We keep meeting small fabrication shops that weld gates, racks and machine frames in batches of ten or twenty and can't find welders. I'd like to sell them a robot arc welding cell: a six-axis arm with a torch, a positioner that turns the work, and the guarding and controls around them. Think 30 cells a year at a middle price. The arm has to be our own product, because these customers want spares for fifteen years. Controls and welding equipment can be bought in.

Their parts go up to 2.2 x 0.9 m and 0.4 m tall, 500 kg with the fixture. The torch should get to every seam on the upper side in one clamping, and half a turn of the work should take under 2.5 s. The tool face is ISO 9409-1-63-4-M6 and carries 12 kg. They weld at up to 300 A, in spatter and dust, over two shifts. The torch lead mustn't hang where a part can catch it. Everything, controls included, has to stand on 5.7 x 3.7 m of floor and weigh under 2 tonnes. Supply is 400 V three-phase, with 3 kW for the motion; the welding source is counted separately.

The operator loads by crane from the front and won't put up with a gate. People walking past the other sides must be able to look in safely. Guarding goes by ISO 10218-2, stops by IEC 60204-1, and the arm mustn't drop when the power fails. Somebody will crash it past its end of travel, and that should cost a cheap piece and an hour with hand tools.

We have a normal machine builder's shop: machining, sheet and tube work, welding, grinding, coating and printing. Around us are foundries, forges, moulders, extruders, gear cutters, heat treaters and an electronics assembler.

The designer's answer:

**Turning half a tonne**

1. *Head-and-tailstock positioner.* A turntable would sweep a 2.38 m circle (√(2.2² + 0.9²)) and never bring a side seam flat. Between two spindles the work turns about its long axis. The 2,500 x 1,000 mm frame then sweeps a radius of only 553 mm.

2. *Frame hung with its top 165 mm below the axis.* The centre of a 0.4 m tall part then lies 35 mm above the axis, and its corner sweeps 508 mm. With the frame's top on the axis it would sweep 602 mm, closer to the operator. The price is torque with flat work on edge: 4,900 N x 0.165 m = 810 N m, plus about 330 N m for frame, shelves and brackets.

3. *Frame of 80 x 80 x 5 mm tube.* Half the load on one rail gives 2,450 N x 2.42 m / 8 = 740 N m, or 23 MPa. The rail sags about 1.6 mm, and the sag changes direction as the frame turns, so seams are taught in the position they are welded in.

4. *Spindles aligned at assembly.* Machining a 3.5 m welded bed is costly. Instead the stocks are jacked until the spindles are coaxial within 0.2 mm, then shimmed, screwed and dowelled. The tail runs in a spherical roller bearing that floats endwise.

**Reaching every seam**

5. *Arm on a floor pedestal behind the positioner.* A gantry would stand in the crane's way. Low seams in the quarter nearest the arm are welded with the frame level, the others with the frame on edge and facing the arm. With the torch square to the frame, the wrist stays about 480 mm back from the seam. Its worst point is then 1,507 mm from the arm's vertical axis and 485 mm below the shoulder. With the shoulder 150 mm forward, that is √(1,357² + 485²) = 1,441 mm. Links of 600 mm and √(860² + 200²) = 883 mm give 1,483 mm.

6. *Torch lead inside the arm.* Run outside, it would loop past the work. The 16 mm lead goes through a steel pipe in the forearm's root and a 36 mm hollow flange. The two wrist motors therefore sit to one side in the forearm and drive through hypoid gears.

7. *Sand-cast links in A356, base in cast iron.* At 30 a year a pattern pays and a die doesn't. Castings give closed, curved sections with reducer seats in one piece. The base stands still, so its weight does no harm.

**Torque, axis by axis**

8. J1 to J3 and the positioner (E1) use cycloidal reducers, whose own bearings carry the links. Needs below use estimated link masses; motor figures take about 80% efficiency.

| Axis | Needs, N m | Has, rated N m |
|---|---|---|
| J1 | only acceleration, of about 80 kg m² | 490; the 1,225 peak gives 15 rad/s² |
| J2 | (16 x 0.3 + 28 x 0.6 + 10 x 1.05 + 3 x 1.48 + 12 x 1.6) x 9.81 = 550 | 780; motor 7.2 x 141 x 0.8 = 810 |
| J3 | about 240, estimate to be tested | 265; motor 2.4 x 140.5 x 0.8 = 270 |
| J4 | about 18 | 36 |
| J5 | 12 x 9.81 x 0.1 + 1.5 = 13 | 27 |
| J6 | 7, with 12 kg 60 mm off centre | 15 |
| E1 | 1,140 | 1,500; motor 9.5 x 201 x 0.8 = 1,530 |

The forearm's crossed roller bearing sees about 136 N m over an 88 mm race, some 1.5 kN a side; it is rated 32 kN. Spring-closed brakes hold every axis: J2's gives 12 x 141 = 1,690 N m, J3's 3.5 x 140.5 = 490 N m.

9. *Split, sprung last wheels at J4 and J6.* Springs press each half on its own flank of the pinion's teeth. This takes up the backlash without any setting, up to about 12 N m at J4 and 5 N m at J6.

**Crashes that cost a cheap piece**

10. The stretched arm at 230 deg/s carries ½ x 80 x 4.0² ≈ 640 J. J1 runs into a mild steel finger that bends, J2 into an aluminium tube that folds, J3 into a rubber buffer. Each is held by one or two screws. The controller limits the other axes.

**Welding current and cables**

11. Current through the bearings would pit them. It leaves the frame by a bare earth bar and a 95 mm² strap to the tail faceplate, then by a sprung 500 A brush.

12. The cables of motors J3 to J6 rise through J1's hollow reducer, loop outside the shoulder, and pass through J3; the two for the wrist go on through J4. They are tied so that each joint's twist spreads over 450 to 650 mm.

13. Two force-guided relays in series, one per stop channel, cut the positive line of the arm's six brakes. Each of these has its own fuse. The positioner's brake is worked by its own amplifier. If that output stuck, an off-centre load could swing onto whoever is loading, so this line passes through two such relays as well, on a second brake board in the headstock's box.

**An open front and three closed sides**

14. A door would be the gate the operator refuses, so a light curtain guards just over 4 m of front, from 200 to 1,800 mm above the floor. Ten screwed panels close the other sides, with kick plates at the foot, 1 mm sheet above them and tinted polycarbonate windows from 1,135 to 1,810 mm, at standing eye height.

**Making it**

- Plates: laser cut in S235. Edges that hands meet are broken. The seats of arm and spindle units are ground after welding.
- Tubes and bars: sawn, drilled in jigs, welded, powder coated.
- Castings: even walls, risers and chills at heavy places, 2 mm of stock on machined faces.
- Spindle parts, housings, caps: turned from bar.
- Spur gears: hobbed in 16MnCr5, case hardened, seats ground.
- Elbow covers and cable liners: nylon powder printing, which needs no tool. The louvred cover is punched and bent.
- Bought: seven servomotors, reducers, gearheads, bearings, seals, hypoid and bevel sets, controller, 400 A source, 350 A torch, wire feeder, nozzle cleaner, light curtain, window panes.

**Assembly and service**

1. Weld and coat the steelwork.
2. Stand the stocks on their jacks, fit both spindle units, align, shim, dowel. Hang the frame.
3. Build J1 into the base and set it on the pedestal's two pins.
4. Add turret, J2 drive and upper arm.
5. Add elbow and forearm, slide in the torch pipe and fit the feeder. Then add the wrist module, whose shims are chosen by measurement, and the torch.
6. Draw in the harness and close the covers.
7. Stand cleaner, fence, curtain, buttons and control table. Bring each axis to its zero marks and test every stop.

J1's motor comes out through a hatch with the arm standing. The earth brush has a hatch too.

**Check against the brief**

- Part size: met; the frame is 2.5 x 1.0 m, and a 0.4 m tall part sweeps 508 mm, inside the frame's own 553 mm.
- 500 kg: met on E1's torque, with the load's centre up to 180 mm off to one side.
- Every upper seam: missed in part. With the torch square to the frame the wrist needs 1,441 of 1,483 mm. End seams where the torch must lean 45° outward are out of reach on a full-length part. They take √(1,712² + 485²) = 1,779 mm, so the arm would have to ride on a slide along the bed. Low ones near mid-width stay blocked even then: the bracket 155 mm past the part's end stands 320 mm above the frame, and a torch at 45° has risen only 155 mm there. The headstock, 280 mm past the part, stands 510 mm above the frame over 560 mm of its width and may block more; that must be checked before a slide is offered. May the blocked ones be welded by hand, and is a slide for the rest worth its price to the buyer? Torch access round fixtures is to be tested.
- Half turn: met by calculation, about 1.9 s at 100 deg/s.
- 12 kg: met at the flange face on static torque, except that J3, which has the least margin, is to be tested. J5 allows the tool's centre about 110 mm further out.
- Tool face: met; four M6 on a 63 mm circle, with an 80 mm pilot.
- 300 A: met on ratings; torch 350 A, strap 430 A. The air-cooled torch's heat over two shifts is to be tested.
- Torch lead: met; it runs inside the arm from the feeder on, except for about 0.25 m at the wrist joint, where it lies close beside the forearm. The welding lead, wire conduit and gas hose up to the feeder aren't in the model; a way for them where no part can catch them has still to be worked out.
- Floor: 5.10 x 3.28 m, met without the front screens; whether they fit in the 0.42 m of depth left is to be checked.
- Mass: about 1.89 t, an estimate; to be weighed. About 110 kg is left for front screens, taller panels, a scanner and a slide, if one comes; whether a slide fits in that has still to be worked out.
- 400 V: met; controller and welding source are both rated for it. 3 kW: the controller is rated 3 kVA; the average over a cycle is to be tested.
- Spatter, dust, two shifts: gear chambers are sealed; life is to be tested. The headstock's louvred box lets dust in to the E1 amplifier and the brake board, so it needs filters or a closed cover, with the cooling worked out to suit.
- Crane loading without a gate: met by the light curtain alone; to be checked again with the front screens, which mustn't become a gate.
- Looking in: met from the three closed sides, missed at the front. The panes cover standing eye height and are welding screens to ISO 25980. Mesh below them would let arc light out, so the panels have 1 mm sheet there, about 40 kg more in all. The open front still lets arc light out. Screens for it must come with the cell; their place, clear of the crane, has still to be worked out.
- ISO 10218-2: missed as it stands, because nothing sees a person who stands behind the curtain. A low scanner must keep the cell stopped meanwhile. From either front corner the stocks hide some of the floor behind the positioner, and under the frame spatter would fall on it, so its place has still to be worked out. The panels' frames end 280 mm above the floor, and a person could crawl under them, so kick plates reach down to 15 mm. The one between headstock and controller ends at 105 mm, to let the cables under. A gap that lets an arm through calls for 850 mm of distance, and the frame's drive end turns 880 mm behind this one. Mesh with 47 mm openings would call for 850 mm too, but the frame's tail end turns about 730 mm behind the panels; the sheet has no openings. Over their top the panels miss too: they end at 1,875 mm, a height that calls for 800 mm to a danger 1,400 mm up, and the frame's tail end rises to 890 + 553 = 1,443 mm. They must be taller; how much, with the arm's elbow moving near the back panels, has still to be worked out. The curtain's field starts at 200 mm, which leaves no room to crawl under it, and ends at 1,800 mm, so that nobody reaches over it to the frame. The frame passes 557 mm from the curtain, which allows (557 − 128) / 1,600 = 0.27 s to stop; to be tested. Stretched forward, the torch comes to 2,375 − 150 − 1,483 − 480 = 262 mm from the curtain, and braking the arm alone takes 4.0 / 15 = 0.27 s. The controller therefore holds it back with safety-rated zones, which also keep it 850 mm from the cables' gap. They are sized from the stopping time and distance, which are to be measured on the first cell.
- IEC 60204-1 stops: two-channel at all seven brakes, E1's included; to be tested.
- Power failure: met on brake torque.
- Crash repair: finger and tube are to be tested. J3's buffer has only 4 mm of rubber round its core, and 12 kg at the flange alone brings ½ x 12 x 0.98² x 4.0² = 92 J, a mean of 23 kN over those 4 mm. It must be replaced by one with more travel.
- Middle price: not costed.
- Spares for fifteen years: castings, housings and spur gears are made to our own drawings. Supply of the reducers, motors, hypoid and bevel sets for that long isn't shown, and must be agreed with their makers.

**Open points**

The model that follows doesn't have these yet:

- Holding up its release: front screens, scanner, taller panels, a J3 buffer with more travel, dust protection for the headstock's box and a way for the feeder's lines.
- Waiting for the buyer's answer: the arm's slide, and hand welding of the end seams that it can't free.

design.py (build123d, millimetres) builds the pieces and their assembly, and ends with product, the parts list, where each made piece names the folder of its shop programs. Its other words: bodies: what moves as one, the first standing still; joins: how the copies of a body hold; joints: a tree, each at 0 in the pose drawn; couples: gears, screws, belts and cables; cables: drawn only; order: each copy with the way it comes from, and how far; show: about six seconds of the product at work; stands: false if it is held, hung or bolted down; mounted: what a wall, door or bench holds; carries: the load of its use; yearly: how many are made in a year; spec: the ratings, loads, sizes and flows of such a product; drives: what moves each axis; tools: tool points with their payload; tolerances: datums, sizes and fits that matter, by piece. Part 1 of 7:

FILE: design.py
"""Robotic arc welding cell: a six-axis hollow-wrist arm on a pedestal, a head-and-tailstock positioner, fence, torch cleaner and controls."""
import math
from bisect import bisect
from collections import namedtuple
from functools import cache
from itertools import accumulate

from build123d import *


# ---------------------------------------------------------------- main sizes
BAY, FENCE_H, BAYS_X, BAYS_Y = 1040, 1875, 4, 3  # post to post; height; bays along the back and along each side
AXIS_Y, AXIS_Z, MIDDLE_X = 1110, 890, 1970  # the positioner's axis, and the middle of its frame
ARM_X, ARM_Y, PEDESTAL_H = 2040, 2375, 660
SHOULDER_X, SHOULDER_Z = 150, 490  # J2 from J1 and from the mounting face
UPPER_ARM, ELBOW_RISE, FOREARM, WRIST = 600, 200, 860, 100  # J2 to J3, J3 to J4, J3 to J5, J5 to the flange
SWING, LEAN, DIP, NOD = 10, 5.5, 7.5, 22.5
STOCK, LEAD_IN = 2, 0.5  # machining stock on castings, and the chamfer at the mouth of each seat
EDGE_BREAK = 0.5  # the chamfer that is ground on a plate's cut edges where a hand meets them
PITCH = {3: 0.5, 4: 0.7, 5: 0.8, 6: 1, 8: 1.25, 10: 1.5, 12: 1.75, 16: 2}
TAP_DRILL = {3: 2.5, 4: 3.3, 5: 4.2, 6: 5, 8: 6.8, 10: 8.5, 12: 10.2, 16: 14}
CLEAR = {3: 3.4, 4: 4.5, 5: 5.5, 6: 6.6, 8: 9, 10: 11, 12: 13.5, 16: 17.5}  # ISO 273 medium
HEAD = {3: 5.5, 4: 7, 5: 8.5, 6: 10, 8: 13, 10: 16, 12: 18, 16: 24}  # ISO 4762
KEY = {3: 2.5, 4: 3, 5: 4, 6: 5, 8: 6, 10: 8, 12: 10, 16: 14}
DOWEL, BIG_DOWEL, SMALL_DOWEL, STOCK_DOWEL = (6, 16), (10, 24), (4, 14), (10, 32)  # ISO 8734
FLAT_HEAD = 2.24  # ISO 10642, in diameters
X, Y, Z, O = Vector(1, 0, 0), Vector(0, 1, 0), Vector(0, 0, 1), Vector(0, 0, 0)
UP, DOWN = (Align.CENTER, Align.CENTER, Align.MIN), (Align.CENTER, Align.CENTER, Align.MAX)
STEEL, CAST_ALLOY, ALLOY, SHAFT_STEEL, GEAR_STEEL = "mild steel S235", "aluminium A356", "aluminium 6061-T6", "steel C45", "case-hardening steel 16MnCr5"
YELLOW, GREY, DARK, BLACK, WHITE = "#f2e200 paint", "#5c5d5e paint", "#4b4b4a paint", "#2b2b29 paint", "#e9e7e0 paint"
SILVER, BLUE, PALE, RED = "#b4b4b0 paint", "#16207c paint", "#d2d5e4 paint", "#b80f12 paint"

# ---------------------------------------------------------------- features
Cut = namedtuple("Cut", "kind at way d depth through")  # a machined feature: the tool comes from the side that way points to
Tube = namedtuple("Tube", "w h wall length mitre", defaults=[0])  # along z; mitred ends leave the short side at +x
Fold = namedtuple("Fold", "t radius width legs angles")  # bent sheet: the flats between the bends, and the bends' angles


def frame(at, way=Z, x=None):
    """A place whose z axis points along way."""
    way = Vector(way)
    return Plane(origin=at, x_dir=x or (Y if abs(way.X) > 0.9 else X), z_dir=way).location


def point(place, *at):
    return (place * Pos(*at)).position


def heading(place, way):
    return point(place, *way) - place.position


def polar(r, angle):
    return r * math.cos(math.radians(angle)), r * math.sin(math.radians(angle))


def ring(at, way, pcd, count, start=0):
    """Points of a bolt circle: count of them evenly from start, or at the angles listed."""
    angles = [start + 360 * k / count for k in range(count)] if isinstance(count, int) else count
    return [point(frame(at, way), *polar(pcd / 2, a), 0) for a in angles]


def corners(at, way, a, b):
    return [point(frame(at, way), i * a / 2, j * b / 2, 0) for i in (-1, 1) for j in (-1, 1)]


def moved(points, by):
    return [Vector(p) + by for p in points]


def placed(place, points):
    return [point(place, *p) for p in points]


def drilled(points, way, d, depth, through=True):
    return [Cut("drill", Vector(p), way, d, depth, through) for p in points]


def tapped(points, way, d, depth, through=False):
    return [Cut("tap", Vector(p), way, d, depth, through) for p in points]


def reamed(points, way, d, depth, through=False):
    return [Cut("ream", Vector(p), way, d, depth, through) for p in points]


def sunk(points, way, screw, depth, head_depth):
    """Clearance holes with counterbores for cap screws."""
    return drilled(points, way, CLEAR[screw], depth) + [Cut("sink", Vector(p), way, HEAD[screw] + 1, head_depth, False) for p in points]


def countersunk(points, way, screw, depth):
    """Clearance holes for ISO 10642 screws."""
    return drilled(points, way, CLEAR[screw], depth) + [Cut("cone", Vector(p), way, FLAT_HEAD * screw, FLAT_HEAD * screw / 2, False) for p in points]


def back_faced(points, way, d):
    """Screws' seats sunk into a cast face, by a cutter that reaches them through their holes."""
    return [Cut("back", Vector(p), way, d, STOCK, False) for p in points]


def bored(at, way, d, depth, fit=False, through=False):
    return [Cut("fit" if fit else "bore", Vector(at), way, d, depth, through)]


def zero_mark(at, way):
    """A drilled witness mark. An axis is mastered by bringing its two marks in line and taking the encoder's angle noted at the works."""
    return [Cut("mark", Vector(at), way, 3, 1, False)]


def faced(at, way, size, stock=STOCK + 1):
    """A face at this place, a disc of that diameter or a rectangle (length, width, corner radius if it has one)."""
    return [Cut("face", Vector(at) + way * stock, way, size, stock, False)]


def machine(cuts):
    """Takes the features out of the part being built, like ones together."""
    kinds = {}
    for c in cuts:
        kinds.setdefault((c.kind, c.d, c.depth, c.through), []).append(frame(c.at - c.way * c.depth, c.way))
    for (kind, d, depth, through), floors in kinds.items():
        with Locations(*floors):
            if isinstance(d, tuple):
                block((-d[0] / 2, d[0] / 2), (-d[1] / 2, d[1] / 2), (0, depth), *d[2:], mode=Mode.SUBTRACT)
            elif kind == "cone":
                Cone(0, d / 2, depth, align=UP, mode=Mode.SUBTRACT)
            else:
                Cylinder(d / 2, depth, align=UP, mode=Mode.SUBTRACT)
            if kind in ("mark", "ream") and d <= BIG_DOWEL[0] and not through:
                drill = d - 0.2 * (kind == "ream")
                Cone(0, drill / 2, 0.3 * drill, align=DOWN, mode=Mode.SUBTRACT)  # the drill's point
            if kind == "fit":
                with Locations(Z * depth):
                    Cone(d / 2, d / 2 + LEAD_IN, LEAD_IN, align=DOWN, mode=Mode.SUBTRACT)
            if kind == "tap" and not through:
                Cylinder(TAP_DRILL[d] / 2, 3 * PITCH[d], align=DOWN, mode=Mode.SUBTRACT)


def threads(cuts):
    return [{"male": False, "d": c.d, "pitch": PITCH[c.d], "from": list(c.at), "to": list(c.at - c.way * c.depth)} for c in cuts if c.kind == "tap"]


def rod(at, way, d, length, mode=Mode.ADD):
    with Locations(frame(at, way)):
        Cylinder(d / 2, length, align=UP, mode=mode)


def block(xs, ys, zs, r=0, along=Axis.Z, mode=Mode.ADD):
    """A block between these limits, its edges along one axis rounded."""
    solid = Solid.make_box(xs[1] - xs[0], ys[1] - ys[0], zs[1] - zs[0], Plane(origin=(xs[0], ys[0], zs[0])))
    add(solid.fillet(r, solid.edges().filter_by(along) if along else solid.edges()) if r else solid, mode=mode)


def outline(points, r=0, grow=0):
    """A face in XY through points (x, y) or (x, y, corner radius), grown all round by grow."""
    ps = [Vector(p[0], p[1]) for p in points]
    turn = math.copysign(1, sum(a.cross(b).Z for a, b in zip(ps, ps[1:] + ps[:1])))
    ends, edges = [], []
    for k, p in enumerate(ps):
        a, b = (ps[k - 1] - p).normalized(), (ps[(k + 1) % len(ps)] - p).normalized()
        half, convex = math.acos(a.dot(b)) / 2, math.copysign(1, b.cross(a).Z) * turn
        inward, radius = (a + b).normalized(), points[k][2] if len(points[k]) > 2 else r
        p, radius = p - inward * (convex * grow / math.sin(half)), max(radius + convex * grow, 0.5) if radius else 0
        ends.append((p + a * (radius / math.tan(half)), p + inward * (radius / math.sin(half) - radius), p + b * (radius / math.tan(half))))
    for (start, middle, end), following in zip(ends, ends[1:] + ends[:1]):
        if (start - end).length > 1e-6:
            edges.append(Edge.make_three_point_arc(start, middle, end))
        if (following[0] - end).length > 1e-6:
            edges.append(Edge.make_line(end, following[0]))
    return Face(Wire(edges))


def oblong(length, width, x=0, y=0):
    return [(x + i * length / 2, y + j * width / 2) for i, j in ((-1, -1), (1, -1), (1, 1), (-1, 1))]


def side_prism(face, y0, y1, edge=0):
    """An outline in x and z, drawn from y0 to y1; the edge at y1 may be rounded."""
    solid = Solid.extrude(Plane.XZ.offset(-y0) * face, Y * (y1 - y0))
    return solid.fillet(edge, solid.faces().sort_by(Axis.Y)[-1 if y1 > y0 else 0].edges()) if edge else solid


def plate(points, t, holes=(), cuts=(), r=0, windows=(), broken=False):
    """Plate on z = 0: outline, cut holes (x, y, d) and windows, then drilled features. The outline's edges may be broken on both sides."""
    with BuildPart() as part:
        with BuildSketch():
            add(points if isinstance(points, Face) else outline(points, r))
            for x, y, d in holes:
                with Locations((x, y)):
                    Circle(d / 2, mode=Mode.SUBTRACT)
            for window in windows:
                add(window, mode=Mode.SUBTRACT)
        extrude(amount=t, dir=Z)
        if broken:
            chamfer([edge for face in part.faces().filter_by(Axis.Z) for edge in face.outer_wire().edges()], EDGE_BREAK)
        machine(cuts)
    return part.part


def holes_at(points, d):
    return [(p.X, p.Y, d) for p in map(Vector, points)]


def length_of(tube, cuts=()):
    """A sawn length of box section, or of flat bar if it has no wall."""
    w, h, wall, length, mitre = tube
    with BuildPart() as part:
        with BuildSketch(Plane.XY.offset(-w)):
            if wall:
                RectangleRounded(w, h, 2 * wall)
                RectangleRounded(w - 2 * wall, h - 2 * wall, wall, mode=Mode.SUBTRACT)
            else:
                Rectangle(w, h)
        extrude(amount=length + 2 * w)
        slope = math.tan(math.radians(mitre))
        split(bisect_by=Plane(origin=O, z_dir=(-slope, 0, 1)))
        split(bisect_by=Plane(origin=Z * length, z_dir=(-slope, 0, -1)))
        machine(cuts)
    return part.part


def stepped(outside, inside=(), edge=0.5):
    """A turned section from steps (diameter, from z, to z), outside and inside, with a lead-in chamfer on each outer corner."""
    def line(steps):
        return [(d / 2, z) for d, z0, z1 in steps for z in (z0, z1)]
    top, floor = outside[-1][2], inside[-1][2] if inside else outside[0][1]
    points = line(outside) + ([(0, top), (0, floor)] if floor < top else []) + line(inside)[::-1]
    section = []
    for k, p in enumerate(points):
        a, b = Vector(points[k - 1]) - Vector(p), Vector(points[(k + 1) % len(points)]) - Vector(p)
        if edge and p[0] and b.cross(a).Z > 0 and min(a.length, b.length) > 2.2 * edge:
            section += [(round(q.X, 4), round(q.Y, 4)) for q in (Vector(p) + a.normalized() * edge, Vector(p) + b.normalized() * edge)]
        else:
            section.append(p)
    return section


def turned(section, cuts=()):
    """A section (radius, z) revolved about z, then drilled."""
    with BuildPart() as part:
        with BuildSketch(Plane.XZ):
            Polygon(*section, align=None)
        revolve(axis=Axis.Z)
        machine(cuts)
    return part.part


def flats(fold):
    """The place of each flat of a bent sheet: x along it from its start, z through the sheet. The first lies on z = 0."""
    places = [Location()]
    for leg, angle in zip(fold.legs, fold.angles):
        centre = fold.t + fold.radius if angle > 0 else -fold.radius
        places.append(places[-1] * Pos(leg, 0, centre) * Rot(0, -angle, 0) * Pos(0, 0, -centre))
    return places


def folded(fold, holes=(), cuts=()):
    """Bent sheet, as wide to each side of y = 0; holes are (flat, x along it, y, d)."""
    places = flats(fold)
    with BuildPart() as part:
        for place, leg in zip(places, fold.legs):
            with Locations(place * Pos(leg / 2, 0, 0)):
                Box(leg, fold.width, fold.t, align=UP)
        for place, leg, angle in zip(places, fold.legs, fold.angles):
            end = place * Plane.YZ.offset(leg).location * Face(Wire.make_polygon(oblong(fold.width, fold.t, 0, fold.t / 2)))
            about = Axis(point(place, leg, 0, fold.t + fold.radius if angle > 0 else -fold.radius), -Y if angle > 0 else Y)
            revolve(end, about, abs(angle))
        for flat, x, y, d in holes:
            with Locations(places[flat] * Pos(x, y, 0)):
                Cylinder(d / 2, fold.t, align=UP, mode=Mode.SUBTRACT)
        machine(cuts)
    return part.part


Gear = namedtuple("Gear", "module teeth z0 z1")
BACKLASH = 0.06  # of each wheel as cut, in modules


def tooth_gaps(gear):
    """The gaps that a 20 degree hob leaves between involute teeth; a tooth stands on +x."""
    m, z = gear.module, gear.teeth
    pitch, root, pressure = m * z / 2, m * (z / 2 - 1.25), math.radians(20)
    base = pitch * math.cos(pressure)
    involute = lambda a: math.tan(a) - a
    half = lambda r: math.degrees((math.pi / 2 + BACKLASH) / z - involute(pressure) + involute(math.acos(min(base / r, 1))))
    low = max(base, root + 0.3 * m)
    flank = [(r, half(r)) for r in (low + (pitch + 1.1 * m - low) * (k / 4) ** 1.5 for k in range(5))]
    sides = [[Vector(polar(r, side * a)) for r, a in flank] for side in (1, -1)]
    floor = [Vector(polar(root, side * (half(low) - math.degrees(0.2 * m / root)))) for side in (1, -1)]
    gap = Face(Wire([Edge.make_spline(sides[0]), Edge.make_spline(sides[1]), Edge.make_three_point_arc(sides[0][-1], (flank[-1][0], 0), sides[1][-1]),
                     Edge.make_line(sides[0][0], floor[0]), Edge.make_line(*floor), Edge.make_line(floor[1], sides[1][0])]))
    return [Solid.extrude(Pos(0, 0, gear.z0 - 0.5) * Rot(0, 0, (k + 0.5) * 360 / z) * gap, Z * (gear.z1 - gear.z0 + 1)) for k in range(z)]


def toothed(section, gear, cuts=(), keyway=None):
    """A turned blank, hobbed; a keyway (width, reach from the axis) lies on +x."""
    with BuildPart() as part:
        add(turned(section, cuts))
        add(tooth_gaps(gear), mode=Mode.SUBTRACT)
        if keyway:
            block((0, keyway[1]), (-keyway[0] / 2, keyway[0] / 2), (min(z for _, z in section), gear.z1), mode=Mode.SUBTRACT)
    return part.part


def scissor_turn(gear):
    """Each half of a split wheel is turned so many degrees, one each way, until both flanks of the pinion's teeth bear."""
    return math.degrees(BACKLASH / (gear.teeth / 2))


# A split wheel: the bearing's screws pass freely through the scissor half and hold the wheel alone. The half floats on the wheel's spigot under two shoulder screws, which
# also limit its turn, and four springs, each lying half in a pocket of either, turn it against the other flank of the pinion's teeth.
Coil = namedtuple("Coil", "outer wire coils free fitted")
Split = namedtuple("Split", "axis wheel bearing spring corner")  # corner: the radius in the springs' pockets
SCISSOR_FLOAT, SCISSOR_PLAY, SPRING_ANGLES, SHOULDER_ANGLES = 0.2, 0.04, (0, 90, 180, 270), (45, 225)  # float: along the axis; play: on the spigot
SHOULDER, SHOULDER_HOLE, SHOULDER_THREAD, SHOULDER_HEAD, SHOULDER_TAP = 4, 4.6, (3, 4), (6, 3), 7


def spring_start(s):
    """Where the scissor half's pocket ends, and so the spring begins: along the bolt circle's tangent, as the wheel sees it."""
    return -s.spring.free / 2 - round(math.radians(2 * scissor_turn(s.wheel)) * s.bearing.inner_pcd / 2, 2)


def spring_pockets(s, way, middle):
    """Each is as long as the free spring, so that the springs are laid in loose and squeezed by turning the half."""
    size = s.spring.outer + 2 * s.corner, s.spring.free
    return [Cut("pocket", point(Rot(0, 0, a), s.bearing.inner_pcd / 2, middle, s.wheel.z0), way, (*size[::-1 if a % 180 else 1], s.corner), s.spring.outer / 2 + 0.1, False) for a in SPRING_ANGLES]


def shoulder_places(s):
    return ring(Z * s.wheel.z0, Z, s.bearing.inner_pcd, SHOULDER_ANGLES)


def wheel_cuts(s, hub):
    """Of the half that is screwed to the bearing, whose face is at z = hub."""
    b, face = s.bearing, s.wheel.z0
    return (drilled(inner_bolts(b, Z * face, -Z), -Z, CLEAR[b.inner_screw], hub - face) + tapped(shoulder_places(s), -Z, SHOULDER_THREAD[0], SHOULDER_TAP, hub - face <= SHOULDER_TAP)
            + spring_pockets(s, -Z, spring_start(s) + s.spring.fitted - s.spring.free / 2))


def scissor_cuts(s):
    b, t = s.bearing, s.wheel.z0 - SCISSOR_FLOAT
    return drilled(inner_bolts(b, Z * s.wheel.z0, Z), Z, HEAD[b.inner_screw] + 1, t) + drilled(shoulder_places(s), Z, SHOULDER_HOLE, t) + spring_pockets(s, Z, 0)


def make_coil(c):
    return make_sleeve(c.outer - 2 * c.wire, c.outer, c.fitted)


def tip(gear):
    return gear.module * (gear.teeth + 2)


Hub = namedtuple("Hub", "shaft d length screw")  # of a keyed pinion, below its teeth; the set screw stands on +y


def pinion_section(gear, hub):
    return stepped([(hub.d, -hub.length, 0), (tip(gear), 0, gear.z1)], [(hub.shaft + SPIGOT_PLAY, -hub.length, gear.z1)])


def set_screw_hole(hub):
    return tapped([(0, hub.d / 2, -hub.length / 2)], Y, hub.screw, (hub.d - hub.shaft) / 2 + 1, True)


def centres(a, b):
    return a.module * (a.teeth + b.teeth) / 2


def section(x, y0, y1, z0, z1, n):
    """The outline across x of a sculpted link. n: 2 is an ellipse, 6 nearly square; always a pair (above, below)."""
    y, half, mid, edges = (y0 + y1) / 2, (y1 - y0) / 2, (z0 + z1) / 2, []
    for high, power in zip((z1 - mid, z0 - mid), n):
        turns = [k * math.pi / 200 for k in range(201)]
        fine = [Vector(x, y + half * math.copysign(abs(math.cos(t)) ** (2 / power), math.cos(t)), mid + high * (abs(math.sin(t)) ** (2 / power) if 0 < k < 200 else 0)) for k, t in enumerate(turns)]
        run = [0, *accumulate((b - a).length for a, b in zip(fine, fine[1:]))]
        spots = [(bisect(run, s := run[-1] * k / 12) - 1, s) for k in range(1, 12)]
        points = [fine[0], *(fine[i] + (fine[i + 1] - fine[i]) * ((s - run[i]) / (run[i + 1] - run[i])) for i, s in spots), fine[-1]]
        edges.append(Edge.make_spline(points, [Z * (way * math.copysign(run[-1] / 12, high)) for way in (1, -1)], parameters=list(range(13)), scale=False))
    return Wire(edges)


def sculpted(rows, wall=0, count=18):
    """A smooth body along x through rows (x, y0, y1, z0, z1, n above, n below), or with a wall the room inside it."""
    steps = [b[0] - a[0] for a, b in zip(rows, rows[1:])]
    rates = [[(v - u) / h for u, v in zip(a, b)] for a, b, h in zip(rows, rows[1:], steps)]
    slopes = [rates[0], *([2 * p * q / (p + q) if p * q > 0 else 0 for p, q in zip(a, b)] for a, b in zip(rates, rates[1:])), rates[-1]]
    wires = []
    for i in range(count):
        s, k = i * sum(steps) / (count - 1), 0
        while k < len(steps) - 1 and s > steps[k]:
            s, k = s - steps[k], k + 1
        t, h = s / steps[k], steps[k]
        r = [(1 + 2 * t) * (1 - t) ** 2 * a + t * (1 - t) ** 2 * h * p + t * t * (3 - 2 * t) * b + t * t * (t - 1) * h * q for a, b, p, q in zip(rows[k], rows[k + 1], slopes[k], slopes[k + 1])]
        wires.append(section(r[0], r[1] + wall, r[2] - wall, r[3] + wall, r[4] - wall, r[5:]))
    return Solid.make_loft(wires)


# ---------------------------------------------------------------- bought parts
PIN_D, PIN_WALL, NEEDLE_D, NEEDLES, CUP_WALL, PLUG_D = 2.5, 0.5, 1.5, 15, 0.5, 8  # spring pins, needle bearings and grease plugs
LUG_PALM, LUG_WIRE, LOCK_WASHER, GROMMET, WIDE_GROMMET = 1.6, Vector(14, 0, 2.1), (4.3, 8, 0.5), (30, 24, 2), (50, 40, 8)  # earth lugs; a grommet's hole, bore and panel


def make_cap_screw(d, length):
    with BuildPart() as screw:
        Cylinder(d / 2, length, align=DOWN)
        Cylinder(HEAD[d] / 2, d, align=UP)
        with BuildSketch(Plane.XY.offset(d)):
            RegularPolygon(KEY[d] / 2, 6, major_radius=False)
        extrude(amount=-0.55 * d, mode=Mode.SUBTRACT)
    return screw.part


def make_button_screw(d, length):
    return turned([(0, -length), (d / 2, -length), (d / 2, 0), (0.95 * d, 0), (0.95 * d, 0.1 * d), (0.75 * d, 0.35 * d), (0.38 * d, 0.55 * d), (0, 0.55 * d)])


def make_flat_screw(d, length):
    head = FLAT_HEAD * d / 2
    return turned([(0, -length), (d / 2, -length), (d / 2, d / 2 - head), (head, 0), (KEY[d] / 2.4, 0), (KEY[d] / 2.4, -0.35 * d), (0, -0.35 * d)])


def make_set_screw(d, length):
    with BuildPart() as screw:
        add(turned([(0, -length), (0.39 * d, -length), (d / 2, 0.11 * d - length), (d / 2, 0), (0, 0)]))
        with BuildSketch():
            RegularPolygon(d / 4, 6, major_radius=False)
        extrude(amount=-0.39 * length, mode=Mode.SUBTRACT)
    return screw.part


def make_shoulder_screw(length):
    """The shoulder stands on z = 0."""
    with BuildPart() as screw:
        add(turned(stepped([(SHOULDER_THREAD[0], -SHOULDER_THREAD[1], 0), (SHOULDER, 0, length), (SHOULDER_HEAD[0], length, length + SHOULDER_HEAD[1])], edge=0)))
        with BuildSketch(Plane.XY.offset(length + SHOULDER_HEAD[1])):
            RegularPolygon(1, 6, major_radius=False)
        extrude(amount=-1.5, mode=Mode.SUBTRACT)
    return screw.part


def make_wave_washer():
    """For a bearing of 22 mm, at its working height."""
    bore, outside, t, high = WAVE_WASHER
    wave = lambda d: Edge.make_spline([(*polar(d / 2, a), (high - t) / 2 * (1 + math.cos(math.radians(3 * a)))) for a in range(0, 360, 10)], periodic=True)
    with BuildPart() as washer:
        extrude(Face.make_surface_from_curves(wave(bore), wave(outside)), amount=t, dir=Z)
    return washer.part


def make_sleeve(bore, outside, width):
    """A plain ring on z = 0: a bearing's ring, a spacer, a washer."""
    return turned(stepped([(outside, 0, width)], [(bore, 0, width)], 0))


def make_shim(bore, outside, t):
    """DIN 988, with the play that it is sold with."""
    return make_sleeve(bore + 0.1, outside - 0.1, t)


def make_ball_ring(bore, outside, width, inner):
    split_d = bore + 0.32 * (outside - bore)
    return make_sleeve(bore, split_d, width) if inner else make_sleeve(split_d + 0.2, outside - SPIGOT_PLAY, width)


def make_spherical_ring(bore, outside, width, inner):
    """The rollers are drawn as a bulge on the inner ring"""
    race = lambda r: [(r, 0), (r, 1), (r + 6, 7), (r + 6, width - 7), (r, width - 1), (r, width)]
    split = (bore + 0.32 * (outside - bore)) / 2
    if inner:
        return turned([(bore / 2, 0), *race(split), (bore / 2, width)])
    return turned([((outside - SPIGOT_PLAY) / 2, 0), ((outside - SPIGOT_PLAY) / 2, width), *race(split + 0.1)[::-1]])


def make_needle_cup(bore, outside, width):
    """About its middle, like the cage."""
    with BuildPart() as cup:
        Cylinder(outside / 2, width)
        fillet(cup.edges().filter_by(GeomType.CIRCLE), 0.8 * CUP_WALL)
        Cylinder(outside / 2 - CUP_WALL, width - 2 * CUP_WALL, mode=Mode.SUBTRACT)
        Cylinder(bore / 2 + 0.2 * NEEDLE_D, width, mode=Mode.SUBTRACT)
    return cup.part


def make_needle_cage(bore, outside, width):
    middle, room = (bore + NEEDLE_D) / 2, width - 2 * CUP_WALL
    with BuildPart() as cage:
        Cylinder(middle + 0.25 * NEEDLE_D, room - 0.2)
        Cylinder(middle - 0.2 * NEEDLE_D, room, mode=Mode.SUBTRACT)
        with PolarLocations(middle, NEEDLES):
            Cylinder(NEEDLE_D / 2 - 0.01, room - 0.4 * NEEDLE_D - 0.6)
    return cage.part


def make_lip_seal(bore, outside, width):
    """Drawn as it sits on its shaft; the open side, at z = 0, faces the grease."""
    r, big = bore / 2, outside / 2
    t, wall = min(2, width / 3), min(1.5, (big - r) / 3)
    return turned([(r, width), (big, width), (big, 0), (big - wall, 0), (big - wall, width - t), (r + 1.3 * wall, width - t), (r + wall, t), (r, t)])


def make_end_cap(d, width):
    return turned(stepped([(d, 0, width)], [(d - 4, 0, width - 2)]))


def make_grommet(hole, bore, t):
    """The panel's outer face is z = 0."""
    return turned(stepped([(hole + 7, -t - 2.2, -t), (hole, -t, 0), (hole + 7, 0, 2.2)], [(bore, -t - 2.2, 2.2)]))


def make_nut(d):
    """ISO 4032."""
    with BuildPart() as nut:
        with BuildSketch():
            RegularPolygon(HEAD[d] / 2, 6, major_radius=False)
            Circle(d / 2, mode=Mode.SUBTRACT)
        extrude(amount={3: 2.4, 12: 10.8}[d])
    return nut.part


def make_dowel(d, length):
    """ISO 8734: the lead is at z = 0."""
    lead = d / 5
    with BuildPart() as pin:
        with Locations(Z * lead):
            Cylinder(d / 2, length - lead, align=UP)
        fillet(pin.edges().sort_by(Axis.Z)[-1], 0.08 * d)
        Cone(d / 2 - lead * math.tan(math.radians(15)), d / 2, lead, align=UP)
    return pin.part


def make_diamond_pin(d, length):
    """A dowel whose free half is a sliding fit and relieved toward x, so that it bears on two lands along y."""
    with BuildPart() as pin:
        add(make_dowel(d, length))
        with BuildSketch(mode=Mode.PRIVATE) as kept:
            Polygon((0.4 * d, 0), (0, 0.63 * d), (-0.4 * d, 0), (0, -0.63 * d), align=None)
            Circle((d - SPIGOT_PLAY) / 2, mode=Mode.INTERSECT)
        with BuildSketch(Plane.XY.offset(length / 2)):
            Circle(d)
            add(kept.sketch, mode=Mode.SUBTRACT)
        extrude(amount=length / 2, mode=Mode.SUBTRACT)
    return pin.part


def make_stop_pad():
    return turned(stepped([(PAD_D, 0, PAD_H)]))


def make_spring_pin(length):
    """ISO 8752, as it sits in its hole."""
    with BuildPart() as pin:
        Cylinder(PIN_D / 2, length, align=DOWN)
        chamfer(pin.edges().filter_by(GeomType.CIRCLE), PIN_WALL, PIN_WALL / 2)
        Cylinder(PIN_D / 2 - PIN_WALL, length, align=DOWN, mode=Mode.SUBTRACT)
        block((-0.15, 0.15), (-PIN_D, 0), (-length, 0), mode=Mode.SUBTRACT)
    return pin.part


def cross_hole(d, z):
    """For a spring pin, along x through a shaft or hub of this diameter."""
    return drilled([(-d / 2, 0, z)], -X, PIN_D, d)


def make_earth_lug():
    """The wire leaves along +x."""
    with BuildPart() as lug:
        Cylinder(4, LUG_PALM, align=UP)
        block((0, 8), (-2.1, 2.1), (0, LUG_PALM))
        block((7, LUG_WIRE.X), (-2.1, 2.1), (0, 2 * LUG_WIRE.Z), 1.5, Axis.X)
        Cylinder(2.15, LUG_PALM, align=UP, mode=Mode.SUBTRACT)
    return lug.part


def grease_port(at, way, depth):
    """A passage to a gear chamber, tapped for its plug."""
    return tapped([at], way, PLUG_D, depth, True) if depth < 2 * PLUG_D else drilled([at], way, TAP_DRILL[PLUG_D], depth) + tapped([at], way, PLUG_D, PLUG_D + 2)


def make_eye_bolt(d):
    """DIN 580."""
    collar, outer, inner, high, thread = {12: (30, 54, 30, 53, 20.5), 16: (35, 63, 35, 62, 27)}[d]
    with BuildPart() as bolt:
        Cylinder(d / 2, thread, align=DOWN)
        Cone(collar / 2, collar / 4, 0.75 * d, align=UP)
        with Locations(frame((0, 0, high - outer / 2), Y)):
            Torus((outer + inner) / 4, (outer - inner) / 4)
    return bolt.part


# AC servomotors: the flange's face is z = 0 and the shaft points to +z.
Motor = namedtuple("Motor", "name rating side length pilot pcd screw flange shaft reach key grams")
MAIN_MOTOR = Motor("Main motor", "1.5 kW, 7.2 N m, 21 N m peak, 5500 rpm, with shaft oil seal, 24 V spring brake 12 N m", 130, 165, 110, 145, 8, 12, 19, 46, 6, 7600)
E1_MOTOR = Motor("Positioner motor", "2 kW, 9.5 N m, 28 N m peak, 4000 rpm, with shaft oil seal, 24 V spring brake 16 N m", 130, 190, 110, 145, 8, 12, 22, 46, 6, 9400)
ELBOW_MOTOR = Motor("Elbow motor", "750 W, 2.4 N m, 7.2 N m peak, 6000 rpm, with shaft oil seal, 24 V spring brake 3.5 N m", 80, 120, 70, 90, 5, 8, 14, 36, 5, 2900)
ROLL_MOTOR = Motor("Forearm motor", "200 W, 0.64 N m, 1.9 N m peak, 6000 rpm, with 24 V spring brake 1.3 N m", 60, 100, 50, 70, 4, 6, 11, 18, 4, 1300)
WRIST_MOTOR = Motor("Wrist motor", "150 W, 0.48 N m, 1.43 N m peak, 6000 rpm, with 24 V spring brake 0.6 N m", 40, 105, 30, 46, 3, 5, 8, 20, 3, 750)
MOTOR_PILOT_H, STATOR_END, BRAKE_END = 3, 0.66, 0.84  # the ends of stator and brake, as shares of the length
SHAFT_TAPS = {MAIN_MOTOR: (6, 16), E1_MOTOR: (8, 19)}  # DIN 332-D centre holes in the shafts' ends: thread and depth


def keyway(motor):
    """DIN 6885: width, and reach from the axis."""
    return motor.key, motor.shaft / 2 + 0.45 * motor.key + 0.1


def motor_socket(motor):
    """Where the cable's plug meets the motor, and the way that the socket faces: toward -x, or backward on the wrist's motors."""
    if motor == WRIST_MOTOR:
        return Z * (-motor.length - 6), -Z
    return Vector(-0.42 * motor.side, 0, 1 - (1 + BRAKE_END) / 2 * motor.length), -X


def motor_bolts(motor, at=O, way=Z, turn=0):
    return ring(at, way, motor.pcd, 4, 45 + turn)


def shaft_tap(motor):
    return tapped([Z * motor.reach], Z, *SHAFT_TAPS[motor]) if motor in SHAFT_TAPS else []


def make_motor_stator(motor):
    end, bore = -STATOR_END * motor.length, 0.58 * motor.side
    with BuildPart() as case:
        with BuildSketch():
            Rectangle(motor.side, motor.side)
            Circle(motor.pcd / 2 + 1.3 * motor.screw, mode=Mode.INTERSECT)
        extrude(amount=-motor.flange)
        Cylinder(min(motor.side, motor.pcd - HEAD[motor.screw]) / 2 - 1, -end, align=DOWN)
        Cylinder(motor.pilot / 2 - 0.01, MOTOR_PILOT_H, align=UP)
        rod((0, 0, end + 6), Z, bore, -end - 6 - motor.flange - 4, Mode.SUBTRACT)
        rod((0, 0, end), Z, motor.shaft + 0.1, MOTOR_PILOT_H - end, Mode.SUBTRACT)
        machine(drilled(motor_bolts(motor), Z, CLEAR[motor.screw], motor.flange))
    return case.part


def make_motor_rotor(motor):
    end = -STATOR_END * motor.length
    with BuildPart() as rotor:
        rod((0, 0, 8 - motor.length), Z, motor.shaft, motor.length - 8 + motor.reach)
        rod((0, 0, end + 6.2), Z, 0.58 * motor.side - 1, -end - 10.4 - motor.flange)  # magnets
        rod((0, 0, end - 8), Z, 0.6 * motor.side, 4)  # brake disc
        block((0, keyway(motor)[1] - 0.2), (-motor.key / 2, motor.key / 2), (0.55 * motor.reach, motor.reach - 1))
        machine(shaft_tap(motor))
    return rotor.part


def make_motor_brake(motor):
    top, end = -STATOR_END * motor.length, -BRAKE_END * motor.length
    return turned(stepped([(0.84 * motor.side, end, top)], [(motor.shaft + 1, end, top - 8.2), (0.6 * motor.side + 2, top - 8.2, top)], 0))


def make_motor_encoder(motor):
    top = -BRAKE_END * motor.length
    with BuildPart() as encoder:
        rod((0, 0, top), -Z, 0.6 * motor.side, motor.length + top)
        at, way = motor_socket(motor)  # for the keyed plug: power, brake and encoder
        if way == -Z:
            rod(at, Z, 14, 7)
        else:
            block((at.X, 0), (-0.12 * motor.side, 0.12 * motor.side), (2 - motor.length, top))
        rod((0, 0, top), -Z, motor.shaft + 1, motor.length + top - 7, Mode.SUBTRACT)
    return encoder.part


# Precision planetary gearheads, between a motor and its seat: the flange's face is z = 0.
Gearhead = namedtuple("Gearhead", "name motor length ratio torque arcmin shaft reach key key_l grams")
J4_GEARHEAD = Gearhead("J4 gearhead", ROLL_MOTOR, 45, 35, "40 N m, 64 N m peak", 3, 16, 30, 5, 25, 800)
J5_GEARHEAD = Gearhead("J5 gearhead", WRIST_MOTOR, 38, 5, "14 N m, 22 N m peak", 5, WRIST_MOTOR.shaft, WRIST_MOTOR.reach, WRIST_MOTOR.key, 12, 300)


def make_gearhead_case(g):
    m = g.motor
    with BuildPart() as case:
        block((-m.side / 2, m.side / 2), (-m.side / 2, m.side / 2), (-g.length, 0), 4)
        Cylinder(m.pilot / 2 - 0.01, MOTOR_PILOT_H, align=UP)
        rod(Z * -g.length, Z, m.pilot, g.length - 6, Mode.SUBTRACT)
        rod(Z * -8, Z, g.shaft + 0.1, 12, Mode.SUBTRACT)
        machine(drilled(motor_bolts(m), Z, CLEAR[m.screw], g.length))
    return case.part


def make_gearhead_input(g):
    m = g.motor
    with BuildPart() as sun:
        rod(Z * (5 - g.length), Z, 2 * m.shaft, 18)
        rod(Z * (5 - g.length), Z, m.shaft - SEAT_GRIP, m.reach - 5, Mode.SUBTRACT)
        block((0, keyway(m)[1]), (-m.key / 2, m.key / 2), (5 - g.length, m.reach - g.length), mode=Mode.SUBTRACT)
    return sun.part


def make_gearhead_output(g):
    with BuildPart() as carrier:
        rod(Z * (23.5 - g.length), Z, g.motor.pilot - 0.2, g.length - 29.7)
        rod(Z * -8, Z, g.shaft, g.reach + 8)
        block((0, keyway(g)[1] - 0.2), (-g.key / 2, g.key / 2), (g.reach - 1 - g.key_l, g.reach - 1))
    return carrier.part


# Cycloidal reducers with their own angular bearings: the case seats on z = 0 and the output faces +z.
# Their case and output faces and the motors' flanges are bedded on liquid gasket, which isn't drawn
Reducer = namedtuple("Reducer", "name ratio torque d high pilot pilot_h pcd count screw out_d out_z out_pcd out_holes out_screw input_d bore grams pin vent")  # pin: the dowel's angle; vent: where the grease leaves the output
J1_REDUCER = Reducer("J1 reducer", 36, 490, 222, 28, 180, 12, 202, 8, 10, 150, 46, 116, (20, 55, 90, 125, 160, 190, 255, 285), 12, 80, 50, 13500, 222, polar(41, 107))
J2_REDUCER = Reducer("J2 reducer", 141, 784, 180, 28, 144, 10, 162, 12, 8, 124, 38, 96, 12, 10, 34, 0, 7200, 15, (0, 0))
J3_REDUCER = Reducer("J3 reducer", 36.57, 265, 182, 24, 144, 10, 164, 8, 8, 124, 34, 102, 10, 8, 70, 43, 8500, 18, polar(36, 90))
E1_REDUCER = Reducer("E1 reducer", 201, 1600, 238, 40, 190, 12, 214, 12, 12, 170, 58, 130, 8, 12, 34, 0, 20000, None, (0, 0))
SPIGOT, SPIGOT_PLAY, REGISTER_PLAY = 5, 0.02, 0.08  # how deep an output sits in its link; the play that comes off small pilots, and off large ones
SEAT_GRIP, CUP_GRIP, GLUE_PLAY = 0.008, 0.02, 0.04  # the interference of an inner ring or a keyed or pinned gear (k5), and of a drawn cup (R6); the play for retaining compound
INPUT_DROP = 5  # a hollow input's face below the case's pilot
OUTPUT_WASHERS = {8: (8.4, 16, 1.6), 10: (10.5, 20, 2), 12: (13, 20, 2)}  # 300 HV, between an output's screws and an aluminium link: ISO 7089, and ISO 7092 for M12
DRAW_BOLT_L, DRAW_BOLT_WEB = 30, 18  # the bolt that holds an input gear against the end of its motor's shaft, and the web under its head


def case_bolts(reducer, at=O, way=Z, turn=0):
    return ring(at, way, reducer.pcd, reducer.count, 180 / reducer.count + turn)


def output_bolts(reducer, at, way=Z):
    return ring(at, way, reducer.out_pcd, reducer.out_holes)


def output_pin(reducer, at):
    return ring(at, Z, reducer.out_pcd, [reducer.pin] if reducer.pin else [])


def dowel_holes(points, way, dowel, through=0):
    """Blind for half of the pin, or through a plate of that thickness."""
    return reamed(points, way, dowel[0], through or dowel[1] / 2 + 1, bool(through))


def output_cuts(r):
    vent = drilled([(*r.vent, r.out_z)], Z, 6, 12) if r.bore else []
    return tapped(output_bolts(r, Z * r.out_z), Z, r.out_screw, 2 * r.out_screw) + reamed(output_pin(r, Z * r.out_z), Z, DOWEL[0], DOWEL[1] / 2) + vent


def input_screw(reducer):
    return 6 if reducer.bore > 45 else 5


def input_bolts(reducer, at, way):
    return ring(at, way, (reducer.input_d + reducer.bore + 6) / 2, 6)


def input_cuts(reducer):
    return tapped(input_bolts(reducer, Z * (-reducer.pilot_h - INPUT_DROP), -Z), -Z, input_screw(reducer), 12)


def make_reducer_case(r, groove=0):
    """The rim may have a groove of this width round its middle."""
    low, high = (r.high - groove) / 2, (r.high + groove) / 2
    rim = [(r.d, 0, low), (r.d - 3, low, high), (r.d, high, r.high)] if groove else [(r.d, 0, r.high)]
    inside = [(r.input_d + 0.2, -r.pilot_h, 2 - r.pilot_h), (r.out_d + 0.2, 2 - r.pilot_h, 0), (r.out_d - 5.8, 0, 8), (r.out_d + 0.2, 8, r.high)]
    return turned(stepped([(r.pilot - REGISTER_PLAY, -r.pilot_h, 0), *rim], inside), sunk(case_bolts(r, Z * r.high), Z, r.screw, r.high, r.screw + 1))


def make_reducer_output(r):
    d, low = r.out_d - REGISTER_PLAY, 4.2 - r.pilot_h
    inside = [(r.input_d + 0.2, low, r.out_z - 10), (r.bore, r.out_z - 10, r.out_z)] if r.bore else [(r.input_d + 0.2, low, r.out_z)]
    return turned(stepped([(d, low, -0.1), (d - 6, -0.1, 8.1), (d, 8.1, r.out_z)], inside), output_cuts(r))


def make_reducer_input(r, motor=None, gap=0):
    """A hollow input shaft with a spigot for its wheel; or the input gear, which slides onto the keyed shaft of a motor whose face is gap behind the seat."""
    if r.bore:
        face = -r.pilot_h - INPUT_DROP
        collar, end = 2.1 - r.pilot_h, r.out_z - 10.2
        outside = [(r.bore + 6 - SPIGOT_PLAY, face - 4, face), (r.input_d, face, collar), (r.input_d + 8, collar, collar + 2), (r.input_d, collar + 2, end)]
        return turned(stepped(outside, [(r.bore, face - 4, end)]), input_cuts(r))
    mouth, floor, end = 8 - gap, motor.reach - gap, r.out_z - 6
    with BuildPart() as gear:
        rod(Z * mouth, Z, r.input_d, end - mouth)
        machine(bored(Z * mouth, -Z, motor.shaft + SPIGOT_PLAY, floor - mouth, True) + sunk([Z * end], Z, SHAFT_TAPS[motor][0], end - floor, end - floor - DRAW_BOLT_WEB))
        block((0, keyway(motor)[1]), (-motor.key / 2, motor.key / 2), (mouth, floor), mode=Mode.SUBTRACT)
    return gear.part


# Crossed roller bearings with bolt holes in both rings, on z = 0.
# Their seats are bedded on liquid gasket, which isn't drawn
Roller = namedtuple("Roller", "name bore d width inner_pcd inner_count inner_screw outer_pcd outer_angles outer_screw kn grams")
SIX, EIGHT = tuple(60 * k for k in range(6)), tuple(22.5 + 45 * k for k in range(8))
J4_BEARING = Roller("J4 bearing", 50, 126, 16, 64, 8, 6, 112, SIX, 6, 32, 1150)
J5_BEARING = Roller("J5 bearing", 30, 92, 12, 42, 6, 5, 82, SIX, 4, 14, 500)
J6_BEARING = Roller("J6 bearing", 42, 98, 12, 52, 8, 4, 88, EIGHT, 4, 16, 520)


def inner_bolts(b, at, way):
    return ring(at, way, b.inner_pcd, b.inner_count, 180 / b.inner_count)


def outer_bolts(b, at, way):
    return ring(at, way, b.outer_pcd, b.outer_angles)


def make_roller_ring(b, inner, seal=None):
    """With a seal, the rings are recessed for it in their upper face, and the outer one is counterbored."""
    race, w, c, big = (b.inner_pcd + b.outer_pcd) / 4, b.width, 0.3, (b.d - SPIGOT_PLAY) / 2
    top = w - seal[2] if seal else w
    r = race - 0.05 if inner else race + 0.05
    side = [(r, 0), (r, top / 2 - 2), (r + 2, top / 2), (r, top / 2 + 2), (r, top)] + [(seal[not inner] / 2, z) for z in (top, w) if seal]
    if inner:
        return turned([(b.bore / 2, c), (b.bore / 2 + c, 0), *side, (b.bore / 2 + c, w), (b.bore / 2, w - c)], drilled(inner_bolts(b, Z * w, Z), Z, CLEAR[b.inner_screw], w))
    bolts = outer_bolts(b, Z * w, Z)
    return turned([(big - c, 0), (big, c), (big, w - c), (big - c, w), *side[::-1]], sunk(bolts, Z, b.outer_screw, w, b.outer_screw + 0.5) if seal else drilled(bolts, Z, CLEAR[b.outer_screw], w))


# ---------------------------------------------------------------- fence
POST, FOOT, FOOT_T, GUSSET_T = 40, 140, 8, 10
PANEL_LOW, PANEL_MID = 280, 1090  # the panel's lower edge and the middle of its mid rail
PANEL_SCREWS_Z, CURTAIN_SCREWS_Z = (480, 1700), (185, 1815)
PANEL_OPENING = BAY - 3 * POST
SHEET_H, PANE_H = PANEL_MID - PANEL_LOW - 1.5 * POST, FENCE_H - PANEL_MID - 1.5 * POST
SHEET_T, PANE_T, PANE_PLAY, STRIP_W, STRIP_T, BEAD_T = 1, 4, 3, 25, 6, 3
KICK_T, KICK_H, KICK_Z, CABLE_PANEL = 1.5, 295, (15, 105), 8  # z: the kick plates' lower edge, and that of the one panel which lets the cables under
PANE_SCREW_PITCH, PANE_SCREW_EDGE, CAP_T = (340, 280), 17, 3  # along the level and the upright edges; from the tube
CURTAIN_Z, CURTAIN_H, CURTAIN_W, CURTAIN_D = 130, 1740, 36, 40
FENCE_POST = Tube(POST, POST, 5, FENCE_H - FOOT_T - CAP_T)
FENCE_POST_CUTS = [c for way in (X, Y, -X, -Y) for c in tapped([way * (POST / 2) + Z * (z - FOOT_T) for z in PANEL_SCREWS_Z], way, 5, FENCE_POST.wall, True)]
CURTAIN_POST = FENCE_POST
CURTAIN_POST_CUTS = FENCE_POST_CUTS + tapped([(POST / 2, 0, z - FOOT_T) for z in CURTAIN_SCREWS_Z], X, 5, FENCE_POST.wall, True)
PANEL_STILE = Tube(POST, POST, 2, FENCE_H - PANEL_LOW - POST, 45)
STILE_HOLES = [(POST / 2, 0, z - PANEL_LOW - POST / 2) for z in PANEL_SCREWS_Z]
PANEL_STILE_CUTS = drilled(STILE_HOLES, X, 6, POST) + drilled(STILE_HOLES, X, 10, PANEL_STILE.wall)  # the head passes the first wall
PANEL_RAIL = Tube(POST, POST, 2, BAY - 2 * POST, 45)
PANEL_MID_RAIL = Tube(POST, POST, 2, PANEL_OPENING)
# A pane lies inside the welded strips, which take a blow from the cell; screwed beads clamp it all round, and come off from inside only
UPRIGHT_STRIP, LEVEL_STRIP = Tube(STRIP_W, STRIP_T, 0, PANE_H), Tube(STRIP_W, STRIP_T, 0, PANEL_OPENING - 2 * STRIP_W)
UPRIGHT_BEAD, LEVEL_BEAD = UPRIGHT_STRIP._replace(h=BEAD_T), LEVEL_STRIP._replace(h=BEAD_T)


def glazing_holes(bar, pitch):
    """The bar's side toward -x lies against the tube."""
    return [(PANE_SCREW_EDGE - STRIP_W / 2, bar.h / 2, bar.length / 2 + k * pitch) for k in (-1, 0, 1)]


LEVEL_STRIP_CUTS, UPRIGHT_STRIP_CUTS = (tapped(glazing_holes(bar, pitch), Y, 5, STRIP_T, True) for bar, pitch in zip((LEVEL_STRIP, UPRIGHT_STRIP), PANE_SCREW_PITCH))
LEVEL_BEAD_CUTS, UPRIGHT_BEAD_CUTS = (drilled(glazing_holes(bar, pitch), Y, 6, BEAD_T) for bar, pitch in zip((LEVEL_BEAD, UPRIGHT_BEAD), PANE_SCREW_PITCH))
PANE_HOLES = [Vector(x, y, PANE_T) for s in (-1, 1) for k in (-1, 0, 1)
              for x, y in ((k * PANE_SCREW_PITCH[0], s * (PANE_H / 2 - PANE_SCREW_EDGE)), (s * (PANEL_OPENING / 2 - PANE_SCREW_EDGE), k * PANE_SCREW_PITCH[1]))]
TINTED_PANE_CUTS = drilled(PANE_HOLES, Z, 7, PANE_T)  # oversize, for the sheet's growth


def make_fence_post():
    return length_of(FENCE_POST, FENCE_POST_CUTS)


def make_curtain_post():
    return length_of(CURTAIN_POST, CURTAIN_POST_CUTS)


def make_post_foot():
    return plate(oblong(FOOT, FOOT), FOOT_T, holes_at(corners(O, Z, 105, 105), 11), r=12)


def make_post_gusset():
    return plate([(0, 0), (38, 0), (38, 8), (6, 80), (0, 80)], GUSSET_T)


def make_post_cap():
    with BuildPart() as cap:
        block((-POST / 2, POST / 2), (-POST / 2, POST / 2), (0, CAP_T), 2 * FENCE_POST.wall)
        inside = POST / 2 - FENCE_POST.wall
        block((1 - inside, inside - 1), (1 - inside, inside - 1), (-12, 0), FENCE_POST.wall - 1)
        for z in (-4, -8, -12):  # ribs, drawn as they lie in the tube
            block((-inside, inside), (-inside, inside), (z, z + 1), FENCE_POST.wall)
    return cap.part


def make_panel_stile():
    return length_of(PANEL_STILE, PANEL_STILE_CUTS)


def make_panel_rail():
    return length_of(PANEL_RAIL)


def make_panel_mid_rail():
    return length_of(PANEL_MID_RAIL)


def make_upright_strip():
    return length_of(UPRIGHT_STRIP, UPRIGHT_STRIP_CUTS)


def make_level_strip():
    return length_of(LEVEL_STRIP, LEVEL_STRIP_CUTS)


def make_upright_bead():
    return length_of(UPRIGHT_BEAD, UPRIGHT_BEAD_CUTS)


def make_level_bead():
    return length_of(LEVEL_BEAD, LEVEL_BEAD_CUTS)


def make_tinted_pane():
    return plate(oblong(PANEL_OPENING - 2 * PANE_PLAY, PANE_H - 2 * PANE_PLAY), PANE_T, cuts=TINTED_PANE_CUTS)

def make_panel_sheet():
    return plate(oblong(PANEL_OPENING, SHEET_H), SHEET_T)


def make_kick_plate():
    return plate(oblong(BAY - POST, KICK_H), KICK_T, r=4, broken=True)


def make_curtain_bar():
    with BuildPart() as bar:
        block((0, CURTAIN_W), (-CURTAIN_D / 2, CURTAIN_D / 2), (0, CURTAIN_H), 4)
        machine(sunk([(CURTAIN_W, 0, z - CURTAIN_Z) for z in CURTAIN_SCREWS_Z], X, 5, CURTAIN_W, CURTAIN_W - 14))
    return bar.part


def make_curtain_window():
    with BuildPart() as window:
        block((CURTAIN_W, CURTAIN_W + 1.5), (-13, 13), (CURTAIN_SCREWS_Z[0] - CURTAIN_Z + 15, CURTAIN_SCREWS_Z[1] - CURTAIN_Z - 15))
    return window.part


# ---------------------------------------------------------------- positioner
BED_X0, BED_X1, BED_W, BED_H, DECK_T, TAB_T = 300, 3840, 660, 110, 10, 10
TABS_X, RIBS_X = (370, 1505, 2650, 3785), (320, 760, 1505, 2650, 3280, 3820)
TAB_W, TAB_OUT, TAB_IN = 110, 90, 40
STOCK_FOOT_T, STOCK_FOOT_W, STOCK_BOLTS_W, STOCK_BOLT_EDGE = 20, 640, 550, 30
# The welded bed and stocks aren't true enough to line up by themselves. Each front plate is ground flat after welding, and its spindle unit is screwed on, reamed with it and dowelled.
# With both units in, the stocks are jacked until the spindles are coaxial within 0.2, packed with shims, screwed down, and then reamed and dowelled.
STOCK_SHIM, JACK_OFFSET, SEAT_STOCK = (50, 2), 50, 0.5  # stock: what the grinder takes off a welded plate
FOOT_Z = BED_H + STOCK_SHIM[1]
STOCK_Z = FOOT_Z + STOCK_FOOT_T
TAIL_FOOT_X, HEAD_FOOT_X = (300, 700), (3320, 3830)
TAIL_X0, TAIL_X1, TAIL_W, TAIL_TOP, TAIL_FRONT_T, WALL_T, LID_T = 365, 612, 390, 1035, 12 - SEAT_STOCK, 8, 20
HEAD_X0, HEAD_X1, HEAD_W, HEAD_TOP, HEAD_FRONT_T = 3350, 3755, 490, 1190, 25 - SEAT_STOCK
SLOPE_X, SLOPE_Z, HEAD_FRONT_W, HEAD_FRONT_TOP = 3560, 985, 560, 1235  # where the sloping lid begins and ends; the front plate
SLOPE = math.degrees(math.atan2(HEAD_TOP - SLOPE_Z, HEAD_X1 - SLOPE_X))
SLOPE_L, SLOPE_T = math.hypot(HEAD_TOP - SLOPE_Z, HEAD_X1 - SLOPE_X), 3
CASE_Z0, CASE_Z1, CASE_W, CASE_D = 370, 895, 460, 76  # the louvred box
EYE_X, EYE_PITCH, TAIL_EYE = 3450, 400, (480, 975)
FRAME_L, FRAME_W, FRAME_TUBE, FRAME_DROP = 2500, 1000, 80, 165  # drop: from the axis to the frame's top
BRACKET_T, BRACKET_X, BRACKET_W, SHELF_L, SHELF_W, SHELF_T = 20, FRAME_L / 2 + 5, 580, 135, 580, 25  # x: its face from the middle
SHELF_DROP = FRAME_DROP + FRAME_TUBE
BRACKET_TOE = 20  # the bracket runs on below its shelf, so that an 8 mm fillet weld lies above the shelf and another under it
SHELF_BOLTS_Y = (-240, -80, 80, 240)
FACEPLATE_D, FACEPLATE_T, FACEPLATE_PCD, FACEPLATE_BOLTS, FACEPLATE_BORE = 310, 35, 256, 10, 40
FACEPLATE_X = BRACKET_X + BRACKET_T + FACEPLATE_T  # its back, from the middle
BED_BEAM = Tube(40, BED_H - DECK_T - TAB_T, 4, BED_X1 - BED_X0 - 2 * 40)
BED_END = Tube(40, BED_BEAM.h, 4, BED_W)
BED_RIB = Tube(40, BED_BEAM.h, 4, BED_W - 2 * BED_BEAM.w)
FRAME_RAIL, FRAME_END = Tube(FRAME_TUBE, FRAME_TUBE, 5, FRAME_L - FRAME_TUBE, 45), Tube(FRAME_TUBE, FRAME_TUBE, 5, FRAME_W - FRAME_TUBE, 45)
FRAME_END_CUTS = drilled([(0, FRAME_TUBE / 2, FRAME_END.length / 2 + y) for y in SHELF_BOLTS_Y], Y, 12, FRAME_END.wall)
FRAME_NUT_BAR = Tube(50, 12, 0, 820)  # welded into each end tube
FRAME_NUT_BAR_CUTS = tapped([(0, FRAME_NUT_BAR.h / 2, FRAME_NUT_BAR.length / 2 + y) for y in SHELF_BOLTS_Y], Y, 10, FRAME_NUT_BAR.h, True)
FRAME_CROSSBAR = Tube(60, FRAME_TUBE, 4, FRAME_W - 2 * FRAME_TUBE)


def foot_bolts(xs):
    """The screws of a stock's foot plate, from the positioner's middle plane."""
    return [Vector(x, y, 0) for x in (xs[0] + 2 * STOCK_BOLT_EDGE, xs[1] - STOCK_BOLT_EDGE - 10) for y in (-STOCK_BOLTS_W / 2, STOCK_BOLTS_W / 2)]


TAIL_BOLTS = foot_bolts(TAIL_FOOT_X) + [Vector(TAIL_FOOT_X[1] - STOCK_BOLT_EDGE - 10, 0, 0)]
HEAD_BOLTS = [Vector(x, y, 0) for x in (HEAD_X0 + 70, HEAD_X1 + 20) for y in (-STOCK_BOLTS_W / 2, STOCK_BOLTS_W / 2)] + [Vector(HEAD_X1 + 30, 0, 0)]
TAIL_JACKS, HEAD_JACKS = (moved(bolts[:2], X * JACK_OFFSET) + moved(bolts[2:4], X * -JACK_OFFSET) for bolts in (TAIL_BOLTS, HEAD_BOLTS))
TAIL_PINS, HEAD_PINS = ([(a + b) / 2 for a, b in zip(bolts[:2], bolts[2:4])] for bolts in (TAIL_BOLTS, HEAD_BOLTS))
BED_DECK_CUTS = tapped(moved(TAIL_BOLTS + HEAD_BOLTS, Z * DECK_T), Z, 10, DECK_T, True) + dowel_holes(moved(TAIL_PINS + HEAD_PINS, Z * DECK_T), Z, STOCK_DOWEL, DECK_T)
TAIL_FOOT_CUTS, HEAD_FOOT_CUTS = (drilled(moved(bolts, Z * STOCK_FOOT_T), Z, 12, STOCK_FOOT_T) + tapped(moved(jacks, Z * STOCK_FOOT_T), Z, 12, STOCK_FOOT_T, True) + dowel_holes(moved(pins, Z * STOCK_FOOT_T), Z, STOCK_DOWEL, STOCK_FOOT_T)
                                  for bolts, jacks, pins in ((TAIL_BOLTS, TAIL_JACKS, TAIL_PINS), (HEAD_BOLTS, HEAD_JACKS, HEAD_PINS)))
BED_TAB_CUTS = tapped([(TAB_OUT / 2, k * 35, TAB_T) for k in (-1, 1)], Z, 12, TAB_T, True)  # for the site's levelling screws


def span(xs, width):
    return oblong(xs[1] - xs[0], width, (xs[0] + xs[1]) / 2)
